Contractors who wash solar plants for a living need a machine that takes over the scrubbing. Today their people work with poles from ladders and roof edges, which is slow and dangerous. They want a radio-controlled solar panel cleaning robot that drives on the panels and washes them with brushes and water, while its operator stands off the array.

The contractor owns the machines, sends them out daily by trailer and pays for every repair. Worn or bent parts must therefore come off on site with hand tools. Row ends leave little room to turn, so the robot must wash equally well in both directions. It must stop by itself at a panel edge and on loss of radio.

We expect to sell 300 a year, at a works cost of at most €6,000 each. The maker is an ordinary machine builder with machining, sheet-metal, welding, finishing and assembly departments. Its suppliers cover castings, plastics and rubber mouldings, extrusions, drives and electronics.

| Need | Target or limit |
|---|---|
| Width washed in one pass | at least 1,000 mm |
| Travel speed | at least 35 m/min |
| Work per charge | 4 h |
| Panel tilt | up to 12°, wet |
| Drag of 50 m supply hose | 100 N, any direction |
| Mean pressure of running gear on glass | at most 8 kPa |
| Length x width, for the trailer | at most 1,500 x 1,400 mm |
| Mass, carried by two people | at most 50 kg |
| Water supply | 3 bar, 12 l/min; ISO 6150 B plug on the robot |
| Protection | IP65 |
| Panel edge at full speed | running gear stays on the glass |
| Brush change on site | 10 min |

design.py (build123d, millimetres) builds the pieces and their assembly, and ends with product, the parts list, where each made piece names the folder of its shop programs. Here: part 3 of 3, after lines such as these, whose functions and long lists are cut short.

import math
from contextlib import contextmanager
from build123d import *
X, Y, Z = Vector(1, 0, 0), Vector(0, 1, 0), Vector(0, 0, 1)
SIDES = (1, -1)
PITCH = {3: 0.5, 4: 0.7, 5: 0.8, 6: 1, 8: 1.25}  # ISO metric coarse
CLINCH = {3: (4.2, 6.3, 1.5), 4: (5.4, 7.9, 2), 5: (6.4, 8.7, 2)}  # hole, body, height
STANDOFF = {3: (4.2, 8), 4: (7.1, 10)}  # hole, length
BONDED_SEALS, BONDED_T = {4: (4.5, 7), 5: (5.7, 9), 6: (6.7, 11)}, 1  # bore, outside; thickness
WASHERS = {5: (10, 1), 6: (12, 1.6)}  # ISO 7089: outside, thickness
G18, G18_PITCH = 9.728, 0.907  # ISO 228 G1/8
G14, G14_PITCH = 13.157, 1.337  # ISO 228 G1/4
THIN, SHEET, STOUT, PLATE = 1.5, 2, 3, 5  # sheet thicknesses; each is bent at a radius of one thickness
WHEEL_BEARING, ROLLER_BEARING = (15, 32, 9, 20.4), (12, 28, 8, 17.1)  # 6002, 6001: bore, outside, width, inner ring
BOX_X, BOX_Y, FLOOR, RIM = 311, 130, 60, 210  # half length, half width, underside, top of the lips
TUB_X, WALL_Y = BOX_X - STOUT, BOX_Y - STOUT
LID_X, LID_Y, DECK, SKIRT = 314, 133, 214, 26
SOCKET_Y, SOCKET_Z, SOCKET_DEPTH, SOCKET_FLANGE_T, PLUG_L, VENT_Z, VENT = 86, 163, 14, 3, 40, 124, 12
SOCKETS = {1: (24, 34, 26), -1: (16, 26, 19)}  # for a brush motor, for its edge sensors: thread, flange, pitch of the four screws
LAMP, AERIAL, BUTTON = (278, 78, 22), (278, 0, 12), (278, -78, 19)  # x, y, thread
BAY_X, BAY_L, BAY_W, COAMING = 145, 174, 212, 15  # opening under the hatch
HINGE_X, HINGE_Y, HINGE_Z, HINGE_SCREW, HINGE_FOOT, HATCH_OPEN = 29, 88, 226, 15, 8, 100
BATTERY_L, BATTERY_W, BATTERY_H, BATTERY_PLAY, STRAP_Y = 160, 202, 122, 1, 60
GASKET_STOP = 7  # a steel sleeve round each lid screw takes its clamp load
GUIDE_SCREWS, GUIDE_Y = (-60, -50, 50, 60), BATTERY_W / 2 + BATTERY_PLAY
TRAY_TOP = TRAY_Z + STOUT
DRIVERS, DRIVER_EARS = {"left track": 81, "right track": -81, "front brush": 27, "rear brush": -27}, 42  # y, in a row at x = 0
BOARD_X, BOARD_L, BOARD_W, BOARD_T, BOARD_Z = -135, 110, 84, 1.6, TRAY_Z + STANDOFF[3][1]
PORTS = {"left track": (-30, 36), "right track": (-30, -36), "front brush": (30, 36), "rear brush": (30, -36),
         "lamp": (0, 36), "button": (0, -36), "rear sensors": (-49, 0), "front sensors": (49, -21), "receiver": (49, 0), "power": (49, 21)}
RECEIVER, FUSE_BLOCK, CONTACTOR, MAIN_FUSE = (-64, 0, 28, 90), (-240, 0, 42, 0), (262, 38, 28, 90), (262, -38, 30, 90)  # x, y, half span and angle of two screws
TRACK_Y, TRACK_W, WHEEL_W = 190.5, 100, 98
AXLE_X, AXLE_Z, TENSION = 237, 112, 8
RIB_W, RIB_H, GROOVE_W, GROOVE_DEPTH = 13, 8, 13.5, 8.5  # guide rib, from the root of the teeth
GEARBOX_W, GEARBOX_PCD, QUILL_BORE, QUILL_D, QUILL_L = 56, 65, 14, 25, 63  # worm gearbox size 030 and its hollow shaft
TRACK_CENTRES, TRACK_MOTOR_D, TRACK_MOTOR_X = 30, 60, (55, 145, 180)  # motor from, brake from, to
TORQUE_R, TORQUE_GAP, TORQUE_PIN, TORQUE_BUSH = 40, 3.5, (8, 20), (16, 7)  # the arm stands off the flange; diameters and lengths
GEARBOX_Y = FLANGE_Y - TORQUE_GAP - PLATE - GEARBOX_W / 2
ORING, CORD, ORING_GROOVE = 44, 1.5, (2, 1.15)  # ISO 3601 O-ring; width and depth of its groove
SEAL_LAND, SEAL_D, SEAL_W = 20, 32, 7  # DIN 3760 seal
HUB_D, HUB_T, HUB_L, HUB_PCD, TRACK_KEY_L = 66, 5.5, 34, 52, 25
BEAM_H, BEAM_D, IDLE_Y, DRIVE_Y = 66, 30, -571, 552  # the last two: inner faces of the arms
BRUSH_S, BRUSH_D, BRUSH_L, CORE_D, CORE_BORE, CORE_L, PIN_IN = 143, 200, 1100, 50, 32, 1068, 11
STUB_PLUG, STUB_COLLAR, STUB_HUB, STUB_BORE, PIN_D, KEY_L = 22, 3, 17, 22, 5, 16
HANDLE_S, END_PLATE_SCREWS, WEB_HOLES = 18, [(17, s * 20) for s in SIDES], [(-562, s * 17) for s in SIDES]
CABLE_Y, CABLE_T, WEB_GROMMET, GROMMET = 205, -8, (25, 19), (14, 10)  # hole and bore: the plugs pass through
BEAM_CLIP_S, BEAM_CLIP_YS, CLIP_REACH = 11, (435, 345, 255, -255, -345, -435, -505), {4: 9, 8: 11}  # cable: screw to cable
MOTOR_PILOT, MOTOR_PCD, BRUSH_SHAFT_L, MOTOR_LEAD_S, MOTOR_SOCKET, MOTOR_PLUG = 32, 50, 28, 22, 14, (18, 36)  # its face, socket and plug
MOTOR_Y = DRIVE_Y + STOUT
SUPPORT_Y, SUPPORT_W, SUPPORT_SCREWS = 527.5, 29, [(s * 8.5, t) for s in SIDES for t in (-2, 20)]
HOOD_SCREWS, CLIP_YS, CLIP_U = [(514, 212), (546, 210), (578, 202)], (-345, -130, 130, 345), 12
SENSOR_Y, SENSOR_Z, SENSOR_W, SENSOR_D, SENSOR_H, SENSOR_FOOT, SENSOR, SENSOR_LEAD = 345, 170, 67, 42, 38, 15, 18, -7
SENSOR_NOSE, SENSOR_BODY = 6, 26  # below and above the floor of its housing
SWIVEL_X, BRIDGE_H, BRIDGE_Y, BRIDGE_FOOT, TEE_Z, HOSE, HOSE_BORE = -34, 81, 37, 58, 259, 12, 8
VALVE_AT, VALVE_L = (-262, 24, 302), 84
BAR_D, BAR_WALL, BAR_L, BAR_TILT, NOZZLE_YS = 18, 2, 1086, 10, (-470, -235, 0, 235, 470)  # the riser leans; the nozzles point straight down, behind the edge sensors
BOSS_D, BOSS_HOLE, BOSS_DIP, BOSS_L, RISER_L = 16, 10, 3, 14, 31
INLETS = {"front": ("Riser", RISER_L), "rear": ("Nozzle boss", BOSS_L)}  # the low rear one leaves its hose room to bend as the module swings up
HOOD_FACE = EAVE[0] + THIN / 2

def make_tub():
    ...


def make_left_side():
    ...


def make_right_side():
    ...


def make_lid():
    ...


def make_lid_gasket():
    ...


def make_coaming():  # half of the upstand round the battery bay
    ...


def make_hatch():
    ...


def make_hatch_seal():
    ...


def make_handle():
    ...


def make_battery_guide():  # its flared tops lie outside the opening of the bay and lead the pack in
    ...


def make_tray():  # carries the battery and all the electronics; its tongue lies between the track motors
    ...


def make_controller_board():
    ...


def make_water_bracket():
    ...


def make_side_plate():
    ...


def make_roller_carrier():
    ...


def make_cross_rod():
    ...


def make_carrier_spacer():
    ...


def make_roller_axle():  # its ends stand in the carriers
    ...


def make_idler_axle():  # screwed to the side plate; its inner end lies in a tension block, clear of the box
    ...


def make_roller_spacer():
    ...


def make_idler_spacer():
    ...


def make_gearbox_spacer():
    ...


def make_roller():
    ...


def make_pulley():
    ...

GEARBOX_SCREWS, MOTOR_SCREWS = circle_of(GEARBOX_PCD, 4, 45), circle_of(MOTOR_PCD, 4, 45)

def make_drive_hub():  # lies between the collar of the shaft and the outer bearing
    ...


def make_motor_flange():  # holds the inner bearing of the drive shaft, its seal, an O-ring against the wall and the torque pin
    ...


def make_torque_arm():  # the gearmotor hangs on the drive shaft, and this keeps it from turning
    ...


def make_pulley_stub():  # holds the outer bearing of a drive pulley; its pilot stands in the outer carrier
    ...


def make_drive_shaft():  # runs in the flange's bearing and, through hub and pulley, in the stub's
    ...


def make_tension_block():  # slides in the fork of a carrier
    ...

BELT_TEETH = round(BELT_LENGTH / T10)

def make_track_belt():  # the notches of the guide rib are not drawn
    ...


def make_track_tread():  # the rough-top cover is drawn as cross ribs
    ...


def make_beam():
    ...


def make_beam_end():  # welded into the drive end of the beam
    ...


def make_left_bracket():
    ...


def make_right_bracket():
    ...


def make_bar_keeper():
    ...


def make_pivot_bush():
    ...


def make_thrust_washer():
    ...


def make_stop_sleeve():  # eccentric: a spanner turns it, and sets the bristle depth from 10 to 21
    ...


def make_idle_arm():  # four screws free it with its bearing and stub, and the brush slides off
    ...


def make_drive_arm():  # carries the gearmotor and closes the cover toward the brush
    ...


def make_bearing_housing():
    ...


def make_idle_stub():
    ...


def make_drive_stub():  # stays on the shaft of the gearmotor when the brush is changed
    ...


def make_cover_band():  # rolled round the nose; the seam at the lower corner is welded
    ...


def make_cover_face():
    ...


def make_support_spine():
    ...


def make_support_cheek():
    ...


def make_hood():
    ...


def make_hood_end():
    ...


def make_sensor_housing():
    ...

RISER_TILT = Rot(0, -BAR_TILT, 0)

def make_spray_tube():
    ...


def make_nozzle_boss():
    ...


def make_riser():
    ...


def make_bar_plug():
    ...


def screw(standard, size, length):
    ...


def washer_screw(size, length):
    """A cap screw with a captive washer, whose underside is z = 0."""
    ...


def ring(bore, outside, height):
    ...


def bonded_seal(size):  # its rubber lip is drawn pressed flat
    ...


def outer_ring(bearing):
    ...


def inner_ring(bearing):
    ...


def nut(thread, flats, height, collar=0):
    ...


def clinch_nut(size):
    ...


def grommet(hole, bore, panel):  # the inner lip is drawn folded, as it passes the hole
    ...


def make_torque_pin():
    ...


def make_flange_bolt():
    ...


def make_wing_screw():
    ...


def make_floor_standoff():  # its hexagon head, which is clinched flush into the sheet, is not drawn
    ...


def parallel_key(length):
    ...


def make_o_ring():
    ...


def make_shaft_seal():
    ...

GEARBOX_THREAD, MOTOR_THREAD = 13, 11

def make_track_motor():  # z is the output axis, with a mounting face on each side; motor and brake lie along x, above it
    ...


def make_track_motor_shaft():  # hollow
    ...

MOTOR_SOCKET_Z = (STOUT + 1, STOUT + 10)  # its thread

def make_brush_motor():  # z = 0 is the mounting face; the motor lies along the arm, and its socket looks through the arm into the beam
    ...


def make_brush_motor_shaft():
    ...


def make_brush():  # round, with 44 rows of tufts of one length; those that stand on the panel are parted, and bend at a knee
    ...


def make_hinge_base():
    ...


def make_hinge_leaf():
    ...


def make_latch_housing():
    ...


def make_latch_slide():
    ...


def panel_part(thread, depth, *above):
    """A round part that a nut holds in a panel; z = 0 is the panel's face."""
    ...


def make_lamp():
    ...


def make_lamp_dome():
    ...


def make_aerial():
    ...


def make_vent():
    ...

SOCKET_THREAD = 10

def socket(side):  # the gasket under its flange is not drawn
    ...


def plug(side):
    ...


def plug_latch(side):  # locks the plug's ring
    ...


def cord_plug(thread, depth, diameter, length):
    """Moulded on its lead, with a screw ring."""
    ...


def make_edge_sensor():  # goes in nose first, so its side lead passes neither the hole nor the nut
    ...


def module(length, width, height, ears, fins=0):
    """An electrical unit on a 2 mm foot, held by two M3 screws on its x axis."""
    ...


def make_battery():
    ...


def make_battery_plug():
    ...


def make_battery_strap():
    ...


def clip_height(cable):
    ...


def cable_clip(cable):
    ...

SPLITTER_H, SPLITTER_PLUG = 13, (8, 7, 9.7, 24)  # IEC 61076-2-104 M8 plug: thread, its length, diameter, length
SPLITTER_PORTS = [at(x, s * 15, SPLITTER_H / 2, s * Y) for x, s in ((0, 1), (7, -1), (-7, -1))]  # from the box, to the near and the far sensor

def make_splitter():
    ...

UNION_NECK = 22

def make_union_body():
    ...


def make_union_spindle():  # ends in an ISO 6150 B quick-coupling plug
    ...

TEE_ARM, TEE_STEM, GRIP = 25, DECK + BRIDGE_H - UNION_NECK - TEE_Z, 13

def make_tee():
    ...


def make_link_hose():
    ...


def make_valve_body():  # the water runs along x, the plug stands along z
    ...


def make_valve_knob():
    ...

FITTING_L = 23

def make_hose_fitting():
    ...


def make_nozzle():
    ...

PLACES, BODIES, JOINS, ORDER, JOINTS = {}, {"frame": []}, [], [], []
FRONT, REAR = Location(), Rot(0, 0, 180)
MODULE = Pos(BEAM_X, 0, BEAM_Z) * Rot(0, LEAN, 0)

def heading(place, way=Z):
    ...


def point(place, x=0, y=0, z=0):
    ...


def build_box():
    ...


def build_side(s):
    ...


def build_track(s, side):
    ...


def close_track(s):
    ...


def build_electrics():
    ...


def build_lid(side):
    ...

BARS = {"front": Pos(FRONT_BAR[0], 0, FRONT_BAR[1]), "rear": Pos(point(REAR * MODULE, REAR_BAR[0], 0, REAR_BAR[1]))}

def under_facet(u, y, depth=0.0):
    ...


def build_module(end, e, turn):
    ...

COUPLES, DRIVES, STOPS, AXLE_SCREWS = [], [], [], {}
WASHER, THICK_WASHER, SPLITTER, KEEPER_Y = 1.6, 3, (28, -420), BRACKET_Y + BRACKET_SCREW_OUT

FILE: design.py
BATTERY_PLUG = Pos(BAY_X + 60, -60, TRAY_TOP + BATTERY_H)


def build_robot():
    _, sides = build_box()
    for s in SIDES:
        build_side(s)
    for s, side in zip(SIDES, ("left", "right")):
        build_track(s, side)
    build_electrics()
    for s in SIDES:
        close_track(s)
    build_lid(sides[1])
    build_module("front", 1, FRONT)
    build_module("rear", -1, REAR)


# ---------------------------------------------------------------- cables and hoses

def lead(diameter, finish, *stations):
    """A cable along straight runs between stations (body, point), rounded to 3.3 diameters at each corner."""
    bodies, points = [body for body, _ in stations], [Vector(*p) for _, p in stations]
    ways = [(b - a).normalized() for a, b in zip(points, points[1:])]
    through = [(bodies[0], points[0], ways[0])]
    for body, corner, before, after in zip(bodies[1:], points[1:], ways, ways[1:]):
        half, radius = math.radians(before.get_angle(after)) / 2, 3.3 * diameter
        reach, sag = max(radius * math.tan(half), 2), radius * (1 / math.cos(half) - 1)
        middle = [(body, corner + (after - before).normalized() * sag, (before + after).normalized())] if half > 0.4 else []
        through += [(body, corner - before * reach, before), *middle, (body, corner + after * reach, after)]
    through.append((bodies[-1], points[-1], ways[-1]))
    return {"d": diameter, "finish": finish, "through": [[body, [round(v, 2) for v in p], [round(v, 4) for v in way]] for body, p, way in through]}


def inside(diameter, finish, *points):
    return lead(diameter, finish, *[("frame", p) for p in points])


def over(diameter, finish, start, height, end):
    return inside(diameter, finish, start, (*start[:2], height), (*end[:2], height), end)


def port(name, z=BOARD_Z + BOARD_T):
    return BOARD_X + PORTS[name][0], PORTS[name][1], z


def box_cables():  # they pass the battery behind its guides, and run aft between the track motors
    black, red, grey = "black rubber", "red plastic", "grey plastic"
    driver_top, block_top, contactor_top, fuse_top, receiver_top = (TRAY_TOP + h for h in (26, 30, 46, 26, 14))
    socket_back, plug_x, plug_z, lane, bus = TUB_X - SOCKET_DEPTH, point(BATTERY_PLUG, 12)[0], point(BATTERY_PLUG, z=6)[2], 113, FUSE_BLOCK[0]
    beside = lambda s: (6 - TUB_X + SHEET, s * (SOCKET_Y - SOCKETS[-s][0] / 2), SOCKET_Z)  # the rear sockets' leads leave sideways, behind the gearboxes
    ahead = lambda s: [(238, s * lane, SOCKET_Z), (264, s * SOCKET_Y, SOCKET_Z), (socket_back, s * SOCKET_Y, SOCKET_Z)]
    power = lambda y, z=BOARD_Z + BOARD_T: (port("power")[0], port("power")[1] + y, z)
    cables = [
        inside(7, red, (plug_x, -55, plug_z), (260, -55, plug_z), (260, -55, fuse_top)),
        over(7, red, (262, -24, fuse_top), 150, (262, 26, contactor_top)),
        inside(7, red, (254, 50, contactor_top), (254, 50, 186), (254, lane, 186), (30, lane, 186), (-40, 12, 186), (bus - 22, 12, 186), (bus - 22, 12, block_top)),
        inside(7, black, (plug_x, -66, plug_z), (250, -66, plug_z), (250, -lane, 186), (30, -lane, 186), (-40, -12, 186), (bus - 22, -12, 186), (bus - 22, -12, block_top)),
        inside(3, red, (253, -38, fuse_top), (253, -38, 122), (235, -18, 122), (235, lane, 132), (54, lane, 132), (54, 48, 132), (0, 28, 144), power(-1, 144), power(-1)),
        over(3, black, (bus + 8, 21, block_top), 116, power(-5)),
        inside(4, grey, (276, 50, contactor_top), (276, 50, 150), (240, lane, 150), (46, lane, 150), (46, 52, 152), power(4, 152), power(4)),
        inside(3, grey, (*LAMP[:2], DECK - 24), (*LAMP[:2], 178), (284, 110, 178), (284, lane, 141), (36, lane, 141), (36, 46, 138), port("lamp", 138), port("lamp")),
        inside(4, grey, (*BUTTON[:2], DECK - 24), (*BUTTON[:2], 176), (284, -110, 176), (284, -lane, 141), (36, -lane, 141), (36, -44, 141), port("button", 141), port("button")),
        inside(3, black, (*AERIAL[:2], DECK - 14), (*AERIAL[:2], 170), (236, -20, 170), (236, -lane, 112), (50, -lane, 112), (50, -48, 118), (RECEIVER[0], -19, 118), (RECEIVER[0], -19, receiver_top)),
        over(4, grey, (RECEIVER[0] + 6, 0, receiver_top), 104, port("receiver")),
        inside(8, black, (22, DRIVERS["front brush"], driver_top), (22, DRIVERS["front brush"], SOCKET_Z), (22, lane, SOCKET_Z), *ahead(1)),
        inside(8, black, (22, DRIVERS["rear brush"], driver_top), (22, DRIVERS["rear brush"], SOCKET_Z), (beside(-1)[0], DRIVERS["rear brush"], SOCKET_Z), beside(-1)),
        inside(4, grey, port("front sensors"), port("front sensors", 151), (28, -48, 151), (28, -lane, SOCKET_Z), *ahead(-1)),
        inside(4, grey, port("rear sensors"), port("rear sensors", SOCKET_Z), (beside(1)[0], 35, SOCKET_Z), beside(1)),
    ]
    for name, y in DRIVERS.items():
        s, motor_z = math.copysign(1, y), AXLE_Z + TRACK_CENTRES
        cables.append(over(3, grey, port(name), 109.5, (-30, y + s * 15, driver_top)))
        if "track" in name:
            cables.append(inside(7, red, (bus + 25, s * 14.5, block_top), (bus + 25, s * 14.5, 130), (-75, s * 14.5, 130), (-20, y - s * 19, 130), (-20, y - s * 19, driver_top)))
            cables.append(inside(9, black, (10, s * GEARBOX_Y, driver_top), (10, s * GEARBOX_Y, motor_z), (TRACK_MOTOR_X[2] - AXLE_X, s * GEARBOX_Y, motor_z)))
        else:
            cables.append(over(7, red, (bus + 25, s * 6.5, block_top), 130, (-20, s * 6.5, driver_top)))
    return cables


def module_cables(end, turn):
    body, m, black = f"{end} module", turn * MODULE, "black rubber"
    on = lambda place, *p: (body, point(place, *p))
    tip = TUB_X + SOCKET_FLANGE_T + PLUG_L

    def loop(s, d):
        """From a plug, through the web of the beam and along its clips."""
        clips, bow, hole = [y for y in BEAM_CLIP_YS if y * s > 0], Vector(-48, s * 165, 10), Vector(STOUT / 2, s * CABLE_Y, CABLE_T)
        run, ends = (BEAM_CLIP_S + CLIP_REACH[d], STOUT + clip_height(d) - BEAM_H / 2), (min(map(abs, clips)) - 8, max(map(abs, clips)) + 8)
        return [("frame", point(turn, tip, s * SOCKET_Y, SOCKET_Z)), ("frame", point(turn, tip + 7.8 * d, s * SOCKET_Y, SOCKET_Z)),
                on(m, *bow), on(m, *(bow + (hole - bow) * 1.4)), *[on(m, run[0], s * y, run[1]) for y in ends]]

    behind = lambda y: on(turn, HOOD_FACE - 38, y, SENSOR_Z + SENSOR_LEAD)  # between the bristles and the spray bar
    sensor = lambda s: [behind(s * SENSOR_Y), on(turn, HOOD_FACE + (SENSOR_D - SENSOR) / 2, s * SENSOR_Y, SENSOR_Z + SENSOR_LEAD)]
    roof = lambda y: on(turn * under_facet(CLIP_U + CLIP_REACH[4], y, clip_height(4)))
    splitter = lambda k, out: [on(turn * under_facet(*SPLITTER) * SPLITTER_PORTS[k], 0, 0, SPLITTER_PLUG[3] + d) for d in (0, out)]
    plug_y, rising = MOTOR_Y - MOTOR_SOCKET_Z[0] - MOTOR_PLUG[1], STOUT + clip_height(4) - BEAM_H / 2
    return [
        lead(8, black, *loop(1, 8), on(m, MOTOR_LEAD_S, plug_y - 12, 0), on(m, MOTOR_LEAD_S, plug_y, 0)),
        lead(4, black, *loop(-1, 4)[:-1], on(m, BEAM_CLIP_S + CLIP_REACH[4], -SUPPORT_Y, rising), on(m, HANDLE_S, -SUPPORT_Y, 20), on(m, HANDLE_S, -SUPPORT_Y, 62),
             on(turn, 500, -SUPPORT_Y, 208), on(turn, 560, -SUPPORT_Y, 208), on(turn, 600, -SUPPORT_Y, 196), on(turn, 600, -495, 196), *reversed(splitter(0, 12))),
        lead(4, black, *splitter(1, 10), *sensor(-1)),
        lead(4, black, *splitter(2, 6), roof(CLIP_YS[0] - 8), roof(385), behind(385), *sensor(1)),
    ]


def hose_mouth(end):
    return BARS[end] * RISER_TILT * Pos(0, 0, BAR_D / 2 + INLETS[end][1] + FITTING_L)


def hose(start, *middle, end):
    """Blue polyurethane tube, 12 x 8, pushed into a fitting at each end."""
    place = hose_mouth(end)
    last = [f"{end} module", point(place), heading(place, -Z)]
    return {"d": HOSE, "finish": "#1460e0 plastic", "through": [["frame", *start], *[["frame", *p] for p in middle], last]}


# ---------------------------------------------------------------- pieces

WHITE, GREY, BARE, STAINLESS = "#e4e5e8 paint", "#4a505b paint", "aluminium", "stainless steel"
AL5052, AL6061, AL6063 = "aluminium 5052-H32", "aluminium 6061-T6", "aluminium 6063-T6"
SS303, SS304, SS440C, POM, FOAM = "stainless steel 303", "stainless steel 304", "stainless steel 440C", "acetal (POM)", "foam"


def thread(male, d, pitch, start, end, xy=(0, 0)):
    return {"male": male, "d": d, "pitch": pitch, "from": [*xy, start], "to": [*xy, end]}


def made(material, finish, *names):
    return {name: {"folder": name.lower().replace(" ", "_"), "material": material, "finish": finish} for name in names}


def bought(name, material, finish, grams, *threads, **more):
    return {"bought": name, "material": material, "finish": finish, "grams": grams, **({"threads": list(threads)} if threads else {}), **more}


def standard(name, material=SS304):
    return {"bought": name, "material": material, "finish": STAINLESS}


SCREWS = {"Cap screw": "ISO4762", "Button screw": "ISO7380", "Countersunk screw": "ISO10642", "Set screw": "ISO4026"}
PANEL_NUTS = {12: 17, 18: 24, 19: 22, 22: 26}  # thread of pitch 1: across flats
TRACK_MOTOR = "worm gearmotor size 030, 20:1, 150 rpm, hollow shaft 14, with brushless DC motor 24 V 180 W, Hall sensors and spring brake"
BRUSH_MOTOR = "right-angle worm gearmotor 10:1, 300 rpm, 25 centres, with 57 mm brushless DC motor 24 V 150 W, Hall sensors and socket, IP65"
TRACK = f"track belt T10, {TRACK_W} wide, {BELT_TEETH} teeth, steel-corded PU with a notched {RIB_W} x {RIB_H} guide rib and a vulcanised rough-top rubber cover"
HINGE, LATCH = "stainless block hinge 38 mm with a stop at 100 degrees", "sealed flush slam latch, snap-in, with its spring, IP65"
UNION, VALVE = "rotary union G1/4 for water, 10 bar, with quick-coupling plug", "push-in hand valve for 12 mm tube, 10 bar"
POWER_POLES, SENSOR_POLES = "24 mm, 9 poles, 3 of them 25 A, IP67", "16 mm, 4 poles, 5 A, IP67"
SIGNAL_LAMP = "dome signal lamp 24 V 1 W, green LED, M22, IP65"


def piece_list():
    nickel, black, rubber = "nickel", "black plastic", "black rubber"
    fine = lambda male, d, start, end: thread(male, d, 1, start, end)
    barrel = (SOCKET_FLANGE_T, SOCKET_FLANGE_T + SOCKET_THREAD)
    return {
        **made(AL5052, GREY, "Tub", "Left side", "Right side", "Lid", "Coaming", "Hatch", "Beam", "Beam end", "Idle arm", "Drive arm", "Support spine", "Support cheek", "Sensor housing"),
        **made(AL5052, WHITE, "Side plate", "Roller carrier", "Water bracket", "Left bracket", "Right bracket", "Bar keeper", "Hood", "Hood end", "Cover band", "Cover face"),
        **made(AL5052, BARE, "Tray", "Battery guide", "Tension block", "Torque arm"),
        **made(AL6061, BARE, "Carrier spacer", "Drive hub", "Motor flange", "Bearing housing", "Drive stub", "Idle stub", "Idler axle"),
        **made(AL6061, GREY, "Cross rod"),
        **made(AL6061, WHITE, "Spray tube", "Nozzle boss", "Riser", "Bar plug"),
        **made(AL6063, BARE, "Pulley"),
        **made(SS303, STAINLESS, "Roller axle", "Pulley stub", "Drive shaft", "Pivot bush", "Stop sleeve"),
        **made(SS303, STAINLESS, "Roller spacer", "Idler spacer", "Gearbox spacer"),
        **made(SS304, STAINLESS, "Handle"),
        **made(POM, "white plastic", "Roller", "Thrust washer"),
        **made(FOAM, rubber, "Lid gasket", "Hatch seal"),  # closed-cell EPDM
        **made("FR4", "green", "Controller board"),
        **{name: standard(f"{code} {name.split()[-1]}") for name in PLACES for kind, code in SCREWS.items() if name.startswith(kind)},
        **{f"Clinch nut M{size}": standard(f"CLINCH M{size}") for size in CLINCH},
        **{f"Bearing {size} {ring_name}": standard(f"BEARING {size}", SS440C) for size in (6001, 6002) for ring_name in ("outer", "inner")},  # sealed, 2RS, clearance C3
        **{f"Panel nut M{d}": bought(f"panel nut M{d} x 1", "brass", nickel, 5, fine(False, d, 0, 4)) for d in PANEL_NUTS},
        **{f"Key 5x5x{n}": bought(f"parallel key DIN 6885 A 5 x 5 x {n}", "stainless steel 316", STAINLESS, n / 5) for n in (KEY_L, TRACK_KEY_L)},
        "Lock nut M6": standard("ISO7040 M6"),
        "Lock nut M3": standard("ISO10511 M3"),
        "Standoff M3x8": standard("STANDOFF M3x8"),
        "Standoff M4x25": standard("STANDOFF M4x25"),
        "Torque pin": standard("ISO2338 {}x{}".format(*TORQUE_PIN)),
        "Torque bush": bought("polyurethane bush 8 x 16 x 7, 95 Shore A", "TPU", black, 1.3),
        "Floor standoff": bought("blind self-clinching standoff M4 x 10, A2", SS304, STAINLESS, 2.3, thread(False, 4, PITCH[4], STANDOFF[4][1], 3.5)),
        "Gasket stop": bought("spacer 4.3 x 7 x 2, A2", SS304, STAINLESS, 0.4),
        **{f"Bonded seal M{d}": bought(f"bonded seal M{d}, {bore} x {outside} x 1, self-centring, stainless and nitrile", SS304, STAINLESS, (outside**2 - bore**2) / 200) for d, (bore, outside) in BONDED_SEALS.items()},
        **{f"Washer screw M{d}x{n}": bought(f"cap screw M{d} x {n} with captive washer, A2", SS304, STAINLESS, grams, thread(True, d, PITCH[d], 0, WASHERS[d][1] - n)) for d, n, grams in ((5, 12, 3.7), (6, 20, 7.5))},
        "O-ring": {"bought": f"ORING {ORING}x{CORD}", "material": "rubber NBR", "finish": rubber},
        "Large washer M6": bought("washer ISO 7093 M6", SS304, STAINLESS, 3),
        "Thick washer M6": bought("washer DIN 7349 M6, 6.4 x 17 x 3", SS304, STAINLESS, 4.6),
        "Flange bolt M8x16": bought("hex flange bolt M8 x 16, DIN 6921, A2", SS304, STAINLESS, 16, thread(True, 8, PITCH[8], 0, -16)),
        "Wing screw": bought("wing screw M6 x 10, A2", SS304, STAINLESS, 9, thread(True, 6, 1, 0, -10)),
        "Spring pin": bought("spring pin ISO 8752 5 x 50, A2", "stainless spring steel 301", STAINLESS, 5),
        "Shaft seal": bought(f"rotary shaft seal {SEAL_LAND} x {SEAL_D} x {SEAL_W}, type A, NBR", "rubber NBR", rubber, 7),
        "Beam grommet": bought("rubber grommet for a 25 mm hole, 25 x 19, 3 mm panel", "rubber", rubber, 3),
        "Flange grommet": bought("rubber grommet for a 14 mm hole, 14 x 10, 3 mm panel", "rubber", rubber, 1),
        "Hood grommet": bought("rubber grommet for a 14 mm hole, 14 x 10, 1.5 mm panel", "rubber", rubber, 1),
        "Cable clip": bought("nylon P-clip 4 mm, M3", "PA6", black, 0.5),
        "Motor cable clip": bought("nylon P-clip 8 mm, M3", "PA6", black, 0.8),
        "Cable splitter": bought("Y splitter with three M8 sockets, IP67, self-adhesive", "TPU", black, 14, *[{**fine(True, 8, 0, 0), "from": point(port), "to": point(port, z=SPLITTER_PLUG[1])} for port in SPLITTER_PORTS]),
        "Splitter plug": bought("keyed M8 plug, 4 poles, moulded on its lead, IP67", "TPU", black, 4, fine(False, 8, 0, SPLITTER_PLUG[1])),
        "Motor plug": bought("keyed motor plug M14, 9 poles, 3 of them 20 A, moulded on its lead, IP67", "TPU", black, 12, fine(False, MOTOR_SOCKET, 0, MOTOR_SOCKET_Z[1] - MOTOR_SOCKET_Z[0])),
        "Track belt": bought(TRACK, "TPU", "#d5d5d0 plastic", 680),
        "Track tread": bought(TRACK, "rubber NR", "#33363d rubber", 620),
        "Track motor": bought(TRACK_MOTOR, "aluminium", "black paint", 2300,
                              *[thread(False, 6, PITCH[6], e * GEARBOX_W / 2, e * (GEARBOX_W / 2 - GEARBOX_THREAD), xy) for xy in GEARBOX_SCREWS for e in SIDES]),
        "Track motor shaft": bought(TRACK_MOTOR, "steel C45", "steel", 220),
        "Brush motor": bought(BRUSH_MOTOR, "aluminium", "black paint", 1500, *[thread(False, 5, PITCH[5], 0, -MOTOR_THREAD, xy) for xy in MOTOR_SCREWS],
                              thread(True, MOTOR_SOCKET, 1, *MOTOR_SOCKET_Z, (MOTOR_LEAD_S - BRUSH_S, 0))),
        "Brush motor shaft": bought(BRUSH_MOTOR, "stainless steel 420", "steel", 100),
        "Brush": bought(f"roller brush {BRUSH_D} x {BRUSH_L}, 0.25 mm nylon bristles tufted in a {CORE_D} mm sleeve on an aluminium tube with slotted ends", "PA6", "#0c0c0e rubber", 3000),
        "Hinge base": bought(HINGE, SS304, STAINLESS, 35),
        "Hinge leaf": bought(HINGE, SS304, STAINLESS, 15),
        "Latch housing": bought(LATCH, "PA6", black, 7),
        "Latch slide": bought(LATCH, "PA6", black, 8),
        "Battery": bought("lithium-ion pack 25.9 V 40 Ah, 7S14P 18650, 100 A peak, with protection board, thermistor and charging socket", "ABS", "#2456a8 plastic", 7500),
        "Battery plug": bought("battery plug 90 A, keyed", "PA6", "yellow plastic", 25),
        "Battery strap": bought("hook-and-loop strap 25 x 650", "fabric", "black fabric", 15, flexible=True),
        "Motor driver": bought("brushless motor driver 24 V, 15 A, limited to 25 A peak, Hall inputs, brake output", "aluminium", "black paint", 160),
        "Receiver": bought("radio receiver 2.4 GHz, 5 V, serial output with failsafe", "ABS", black, 20),
        "Fuse block": bought("blade fuse block 32 V, 100 A, 4 x 25 A, with negative bus", "PBT-GF30", black, 110),
        "Contactor": bought("DC contactor 100 A, 24 V coil", "PA6-GF30", black, 190),
        "Main fuse": bought("holder with an 80 A main and a 2 A control fuse, 32 V", "PA6-GF30", black, 45),
        "Lamp": bought(SIGNAL_LAMP, "PC", black, 18, fine(True, 22, 0, -24)),
        "Lamp dome": bought(SIGNAL_LAMP, "PC", "#62f096 plastic", 7),
        "Aerial": bought("puck aerial 2.4 GHz, M12 stud, IP67", "ASA", black, 35, fine(True, 12, 0, -14)),
        "Main button": bought("latching push button 19 mm, 24 V 5 A, green ring light, IP67", "stainless steel 304", "#a8e6bd plastic", 20, fine(True, 19, 0, -24)),
        "Vent": bought("breather vent M12, IP67", "PA6", black, 3, fine(True, 12, 0, -10)),
        "Socket": bought(f"keyed flange socket {POWER_POLES}", "PA6", black, 22, fine(True, SOCKETS[1][0], *barrel)),
        "Sensor socket": bought(f"keyed flange socket {SENSOR_POLES}", "PA6", black, 10, fine(True, SOCKETS[-1][0], *barrel)),
        "Plug": bought(f"keyed circular plug {POWER_POLES}", "PA6", black, 28, fine(False, SOCKETS[1][0], 0, SOCKET_THREAD)),
        "Plug latch": bought(f"keyed circular plug {POWER_POLES}", SS304, STAINLESS, 2),
        "Sensor plug": bought(f"keyed circular plug {SENSOR_POLES}", "PA6", black, 13, fine(False, SOCKETS[-1][0], 0, SOCKET_THREAD)),
        "Sensor plug latch": bought(f"keyed circular plug {SENSOR_POLES}", SS304, STAINLESS, 1.5),
        "Edge sensor": bought("ultrasonic proximity switch M18, 24 V, 30 to 300 mm, taught to 180, IP67", "PBT-GF30", black, 25, fine(True, SENSOR, 0, -SENSOR_NOSE)),
        "Union body": bought(UNION, "brass", nickel, 130, thread(True, 20, 1.5, 0, -UNION_NECK), thread(False, G14, G14_PITCH, -UNION_NECK, 10 - UNION_NECK)),
        "Union spindle": bought(UNION, SS304, STAINLESS, 55),
        "Union nut": bought("bulkhead nut M20 x 1.5", "brass", nickel, 22, thread(False, 20, 1.5, 0, 14)),
        "Tee": bought("push-in branch tee G1/4 for 12 mm tube", "brass", nickel, 60, thread(True, G14, G14_PITCH, TEE_STEM, TEE_STEM + 9)),
        "Link hose": bought("polyurethane tube 12 x 8, 200 long", "TPU", "#1460e0 plastic", 15),
        "Valve body": bought(VALVE, "PBT-GF30", black, 40),
        "Valve knob": bought(VALVE, "acetal (POM)", black, 10),
        "Hose fitting": bought("push-in fitting G1/8 for 12 mm tube", "brass", nickel, 28, thread(True, G18, G18_PITCH, 0, -7)),
        "Nozzle": bought("flat fan nozzle G1/8, 110 degrees, 1 l/min at 3 bar", SS303, STAINLESS, 12, thread(True, G18, G18_PITCH, 0, -7)),
    }


def copies(piece, shape):
    return [place * shape for place in PLACES[piece]]


def screws(piece):
    kind, _, size = piece.rpartition(" M")
    return copies(piece, screw(SCREWS[kind], *map(int, size.split("x"))))


def panel_nuts(d):
    return copies(f"Panel nut M{d}", nut(d, PANEL_NUTS[d], 4))


if __name__ == "__main__":
    build_robot()
    assembly = Compound(children=[
        *copies("Tub", make_tub()),  # Tub
        *copies("Left side", make_left_side()),  # Left side
        *copies("Right side", make_right_side()),  # Right side
        *copies("Clinch nut M4", clinch_nut(4)),  # Clinch nut M4
        *copies("Floor standoff", make_floor_standoff()),  # Floor standoff
        *copies("Roller carrier", make_roller_carrier()),  # Roller carrier
        *copies("Carrier spacer", make_carrier_spacer()),  # Carrier spacer
        *copies("Cross rod", make_cross_rod()),  # Cross rod
        *copies("Bonded seal M6", bonded_seal(6)),  # Bonded seal M6
        *screws("Cap screw M6x16"),  # Cap screw M6x16
        *copies("Handle", make_handle()),  # Handle
        *screws("Cap screw M6x12"),  # Cap screw M6x12
        *copies("Motor flange", make_motor_flange()),  # Motor flange
        *copies("Torque pin", make_torque_pin()),  # Torque pin
        *copies("Drive shaft", make_drive_shaft()),  # Drive shaft
        *copies("Gearbox spacer", make_gearbox_spacer()),  # Gearbox spacer
        *copies("Shaft seal", make_shaft_seal()),  # Shaft seal
        *copies("O-ring", make_o_ring()),  # O-ring
        *copies("Track motor", make_track_motor()),  # Track motor
        *copies("Track motor shaft", make_track_motor_shaft()),  # Track motor shaft
        *copies("Torque arm", make_torque_arm()),  # Torque arm
        *copies("Torque bush", ring(TORQUE_PIN[0], *TORQUE_BUSH)),  # Torque bush
        *copies("Thick washer M6", ring(6.4, 17, THICK_WASHER)),  # Thick washer M6
        *copies("Bonded seal M5", bonded_seal(5)),  # Bonded seal M5
        *screws("Countersunk screw M5x16"),  # Countersunk screw M5x16
        *copies("Key 5x5x25", parallel_key(TRACK_KEY_L)),  # Key 5x5x25
        *screws("Button screw M5x12"),  # Button screw M5x12
        *copies("Pulley", make_pulley()),  # Pulley
        *copies("Drive hub", make_drive_hub()),  # Drive hub
        *copies("Bearing 6002 outer", outer_ring(WHEEL_BEARING)),  # Bearing 6002 outer
        *copies("Bearing 6002 inner", inner_ring(WHEEL_BEARING)),  # Bearing 6002 inner
        *copies("Pulley stub", make_pulley_stub()),  # Pulley stub
        *screws("Set screw M4x5"),  # Set screw M4x5
        *copies("Tension block", make_tension_block()),  # Tension block
        *copies("Idler axle", make_idler_axle()),  # Idler axle
        *copies("Idler spacer", make_idler_spacer()),  # Idler spacer
        *copies("Track belt", make_track_belt()),  # Track belt
        *copies("Track tread", make_track_tread()),  # Track tread
        *copies("Roller", make_roller()),  # Roller
        *copies("Bearing 6001 outer", outer_ring(ROLLER_BEARING)),  # Bearing 6001 outer
        *copies("Bearing 6001 inner", inner_ring(ROLLER_BEARING)),  # Bearing 6001 inner
        *copies("Roller axle", make_roller_axle()),  # Roller axle
        *copies("Roller spacer", make_roller_spacer()),  # Roller spacer
        *copies("Flange bolt M8x16", make_flange_bolt()),  # Flange bolt M8x16
        *screws("Set screw M4x25"),  # Set screw M4x25
        *copies("Tray", make_tray()),  # Tray
        *copies("Standoff M3x8", ring(3, *STANDOFF[3])),  # Standoff M3x8
        *copies("Controller board", make_controller_board()),  # Controller board
        *screws("Button screw M3x6"),  # Button screw M3x6
        *copies("Motor driver", module(72, 52, 26, DRIVER_EARS, fins=9)),  # Motor driver
        *copies("Receiver", module(44, 30, 14, RECEIVER[2])),  # Receiver
        *copies("Fuse block", module(72, 46, 30, FUSE_BLOCK[2])),  # Fuse block
        *copies("Contactor", module(44, 40, 46, CONTACTOR[2])),  # Contactor
        *copies("Main fuse", module(48, 24, 26, MAIN_FUSE[2])),  # Main fuse
        *screws("Button screw M4x8"),  # Button screw M4x8
        *copies("Battery guide", make_battery_guide()),  # Battery guide
        *copies("Standoff M4x25", ring(4, STANDOFF[4][0], WALL_Y - GUIDE_Y)),  # Standoff M4x25
        *copies("Bonded seal M4", bonded_seal(4)),  # Bonded seal M4
        *screws("Cap screw M4x10"),  # Cap screw M4x10
        *copies("Socket", socket(1)),  # Socket
        *copies("Sensor socket", socket(-1)),  # Sensor socket
        *copies("Vent", make_vent()),  # Vent
        *panel_nuts(12),  # Panel nut M12
        *copies("Battery", make_battery()),  # Battery
        *copies("Battery strap", make_battery_strap()),  # Battery strap
        *copies("Battery plug", make_battery_plug()),  # Battery plug
        *copies("Side plate", make_side_plate()),  # Side plate
        *copies("Washer screw M6x20", washer_screw(6, 20)),  # Washer screw M6x20
        *screws("Countersunk screw M6x16"),  # Countersunk screw M6x16
        *copies("Large washer M6", ring(6.4, 18, WASHER)),  # Large washer M6
        *copies("Lid gasket", make_lid_gasket()),  # Lid gasket
        *copies("Gasket stop", ring(4.3, GASKET_STOP, DECK - SHEET - RIM)),  # Gasket stop
        *copies("Lid", make_lid()),  # Lid
        *copies("Coaming", make_coaming()),  # Coaming
        *copies("Clinch nut M3", clinch_nut(3)),  # Clinch nut M3
        *copies("Lamp", make_lamp()),  # Lamp
        *copies("Lamp dome", make_lamp_dome()),  # Lamp dome
        *panel_nuts(22),  # Panel nut M22
        *copies("Aerial", make_aerial()),  # Aerial
        *copies("Main button", panel_part(BUTTON[2], 24, (22, 0), (22, 2, 1), (15, 2), (15, 1), (13, 1), (13, 2), (0, 2))),  # Main button
        *panel_nuts(19),  # Panel nut M19
        *copies("Hatch", make_hatch()),  # Hatch
        *copies("Hatch seal", make_hatch_seal()),  # Hatch seal
        *copies("Hinge base", make_hinge_base()),  # Hinge base
        *copies("Hinge leaf", make_hinge_leaf()),  # Hinge leaf
        *screws("Button screw M3x8"),  # Button screw M3x8

        *copies("Latch housing", make_latch_housing()),  # Latch housing
        *copies("Latch slide", make_latch_slide()),  # Latch slide
        *copies("Water bracket", make_water_bracket()),  # Water bracket
        *copies("Union body", make_union_body()),  # Union body
        *copies("Union spindle", make_union_spindle()),  # Union spindle
        *copies("Union nut", nut(20, 24, 14)),  # Union nut
        *copies("Tee", make_tee()),  # Tee
        *screws("Cap screw M4x8"),  # Cap screw M4x8
        *screws("Button screw M4x12"),  # Button screw M4x12
        *screws("Button screw M4x10"),  # Button screw M4x10
        *copies("Link hose", make_link_hose()),  # Link hose
        *copies("Valve body", make_valve_body()),  # Valve body
        *copies("Valve knob", make_valve_knob()),  # Valve knob
        *copies("Beam", make_beam()),  # Beam
        *copies("Beam end", make_beam_end()),  # Beam end
        *copies("Clinch nut M5", clinch_nut(5)),  # Clinch nut M5
        *copies("Beam grommet", grommet(*WEB_GROMMET, STOUT)),  # Beam grommet
        *copies("Flange grommet", grommet(*GROMMET, STOUT)),  # Flange grommet
        *copies("Motor cable clip", cable_clip(8)),  # Motor cable clip
        *screws("Button screw M3x10"),  # Button screw M3x10
        *copies("Left bracket", make_left_bracket()),  # Left bracket
        *copies("Support spine", make_support_spine()),  # Support spine
        *copies("Support cheek", make_support_cheek()),  # Support cheek
        *copies("Right bracket", make_right_bracket()),  # Right bracket
        *copies("Washer screw M5x12", washer_screw(5, 12)),  # Washer screw M5x12
        *copies("Drive arm", make_drive_arm()),  # Drive arm
        *screws("Button screw M6x12"),  # Button screw M6x12
        *copies("Brush", make_brush()),  # Brush
        *copies("Idle stub", make_idle_stub()),  # Idle stub
        *copies("Spring pin", ring(3, PIN_D, CORE_D)),  # Spring pin
        *copies("Bearing housing", make_bearing_housing()),  # Bearing housing
        *copies("Drive stub", make_drive_stub()),  # Drive stub
        *copies("Idle arm", make_idle_arm()),  # Idle arm
        *copies("Key 5x5x16", parallel_key(KEY_L)),  # Key 5x5x16
        *copies("Brush motor", make_brush_motor()),  # Brush motor
        *copies("Brush motor shaft", make_brush_motor_shaft()),  # Brush motor shaft
        *copies("Motor plug", cord_plug(MOTOR_SOCKET, MOTOR_SOCKET_Z[1] - MOTOR_SOCKET_Z[0], *MOTOR_PLUG)),  # Motor plug
        *copies("Cover band", make_cover_band()),  # Cover band
        *copies("Cover face", make_cover_face()),  # Cover face
        *copies("Hood", make_hood()),  # Hood
        *copies("Hood end", make_hood_end()),  # Hood end
        *copies("Hood grommet", grommet(*GROMMET, THIN)),  # Hood grommet
        *copies("Sensor housing", make_sensor_housing()),  # Sensor housing
        *panel_nuts(18),  # Panel nut M18
        *copies("Edge sensor", make_edge_sensor()),  # Edge sensor
        *copies("Cable clip", cable_clip(4)),  # Cable clip
        *copies("Lock nut M3", nut(3, 5.5, 2.4, 1.6)),  # Lock nut M3
        *copies("Cable splitter", make_splitter()),  # Cable splitter
        *copies("Splitter plug", cord_plug(*SPLITTER_PLUG)),  # Splitter plug
        *copies("Spray tube", make_spray_tube()),  # Spray tube
        *copies("Nozzle boss", make_nozzle_boss()),  # Nozzle boss
        *copies("Riser", make_riser()),  # Riser
        *copies("Bar plug", make_bar_plug()),  # Bar plug
        *copies("Nozzle", make_nozzle()),  # Nozzle
        *copies("Hose fitting", make_hose_fitting()),  # Hose fitting
        *copies("Wing screw", make_wing_screw()),  # Wing screw
        *copies("Thrust washer", make_thrust_washer()),  # Thrust washer
        *copies("Pivot bush", make_pivot_bush()),  # Pivot bush
        *copies("Stop sleeve", make_stop_sleeve()),  # Stop sleeve
        *screws("Cap screw M6x25"),  # Cap screw M6x25
        *copies("Lock nut M6", nut(6, 10, 5.2, 1.8)),  # Lock nut M6
        *copies("Plug", plug(1)),  # Plug
        *copies("Plug latch", plug_latch(1)),  # Plug latch
        *copies("Sensor plug", plug(-1)),  # Sensor plug
        *copies("Sensor plug latch", plug_latch(-1)),  # Sensor plug latch
        *copies("Bar keeper", make_bar_keeper()),  # Bar keeper
    ])

    # Rails: the pack gives 25.9 V by 10 mm2 leads through the 80 A main fuse and the 100 A contactor to the fuse block; each of its four 25 A
    # branches feeds one driver by a 2 x 2.5 mm2 lead. At peak torque a track takes 22 A and a brush 18.5 A, 81 A in all, and the drivers limit
    # it there. The 2 A control fuse feeds the main button and, behind it, the controller, the contactor's coil, the lamp and the sensors; the
    # controller makes 5 V, 1 A for itself and the receiver. All returns meet at the fuse block's negative bus. The pack is charged at its own
    # two-pole socket, under the hatch. Button off, the stop key of the transmitter or a lost signal drops the contactor, which cuts all four
    # drives and lets the track brakes close.
    # Track motors: phases (1.5 mm2), Hall sensors and brake by one 9 mm cable each from the two outer drivers. Brush motors: phases (1.5 mm2)
    # and Hall sensors by an 8 mm cable each from the two inner drivers to a 24 mm socket, and on by a lead with a plug at each end, clipped in
    # the beam. Drivers: speed, direction, enable and tacho by a 3 mm lead each from the controller. Edge sensors: two a module, plugged into a
    # splitter, and by one 4 mm lead through a 16 mm socket to the controller's inputs; no echo counts as an edge.
    # Screws without a lock nut get thread-locker. Those that pass a clearance hole in the box's skin have a bonded seal; those in its clinch
    # nuts, and pipe threads, get thread sealant
    product = {
        "name": "Tracked solar panel cleaning robot",
        "yearly": 300,
        "pieces": piece_list(),
        "bodies": BODIES,
        "joins": JOINS,
        "joints": JOINTS,
        "stops": [*STOPS, {"joint": "hatch", "at": HATCH_OPEN, "between": ["Hinge leaf-1", "Hinge base-1"]}],
        "couples": COUPLES,
        "drives": DRIVES,
        "rolls": {"along": [1, 0, 0], "wheels": []},
        "cables": [
            hose(([SWIVEL_X + TEE_ARM, 0, TEE_Z], [1, 0, 0]), ([189, 0, 318], [0.9, 0, 0.44]), ([405, 0, 391], [1, 0, 0]), ([565, 0, 322], [0.6, 0, -0.8]), end="front"),
            hose(([VALVE_AT[0] - VALVE_L / 2, *VALVE_AT[1:]], [-1, 0, 0]), ([-339, 20, 287], [-0.68, -0.19, -0.71]), ([-357, 10, 248], [-0.12, -0.21, -0.97]), end="rear"),
            *box_cables(), *module_cables("front", FRONT), *module_cables("rear", REAR)],
        "order": ORDER,
        "show": [
            {"light": True, "seconds": 0.3},
            {"move": {"roll": 880, "left track": 1130, "right track": 1130, "front brush": -2520, "rear brush": 2520, "swivel": 180}, "seconds": 3, "steady": True},
            {"move": {"roll": 440, "left track": 565, "right track": 565, "front brush": -3960, "rear brush": 3960, "swivel": 360}, "seconds": 1.7, "steady": True},
            {"move": {"front module": 20, "rear module": 20}, "seconds": 0.7},
            {"move": {"front module": 0, "rear module": 0}, "seconds": 0.7},
        ],
        "spec": {
            "grams": 52400, "size": [1350, 1234, None], "volts": 25.9, "watts": 256, "ip": 65, "run_hours": 4,
            "loads": [{"on": "Union spindle-1", "newtons": 100, "way": [-1, 0, 0]},  # drag of 50 m of hose
                      {"on": "Handle-1", "newtons": 250, "way": [0, 0, 1]}],  # carried by two people
            "flows": [{"of": "water", "bar": 3, "in": [SWIVEL_X, 0, DECK + BRIDGE_H + 70], "out": [VALVE_AT[0] - VALVE_L / 2 + 3, *VALVE_AT[1:]], "open": {"valve": 0}, "shut": {"valve": 90}, "bore": 6},
                      *[{"of": "water", "bar": 3, "in": point(hose_mouth(end), z=-3), "out": point(bar, 0, NOZZLE_YS[0], -BAR_D / 2 - BOSS_L - 10), "bore": 1} for end, bar in BARS.items()]],
        },
    }
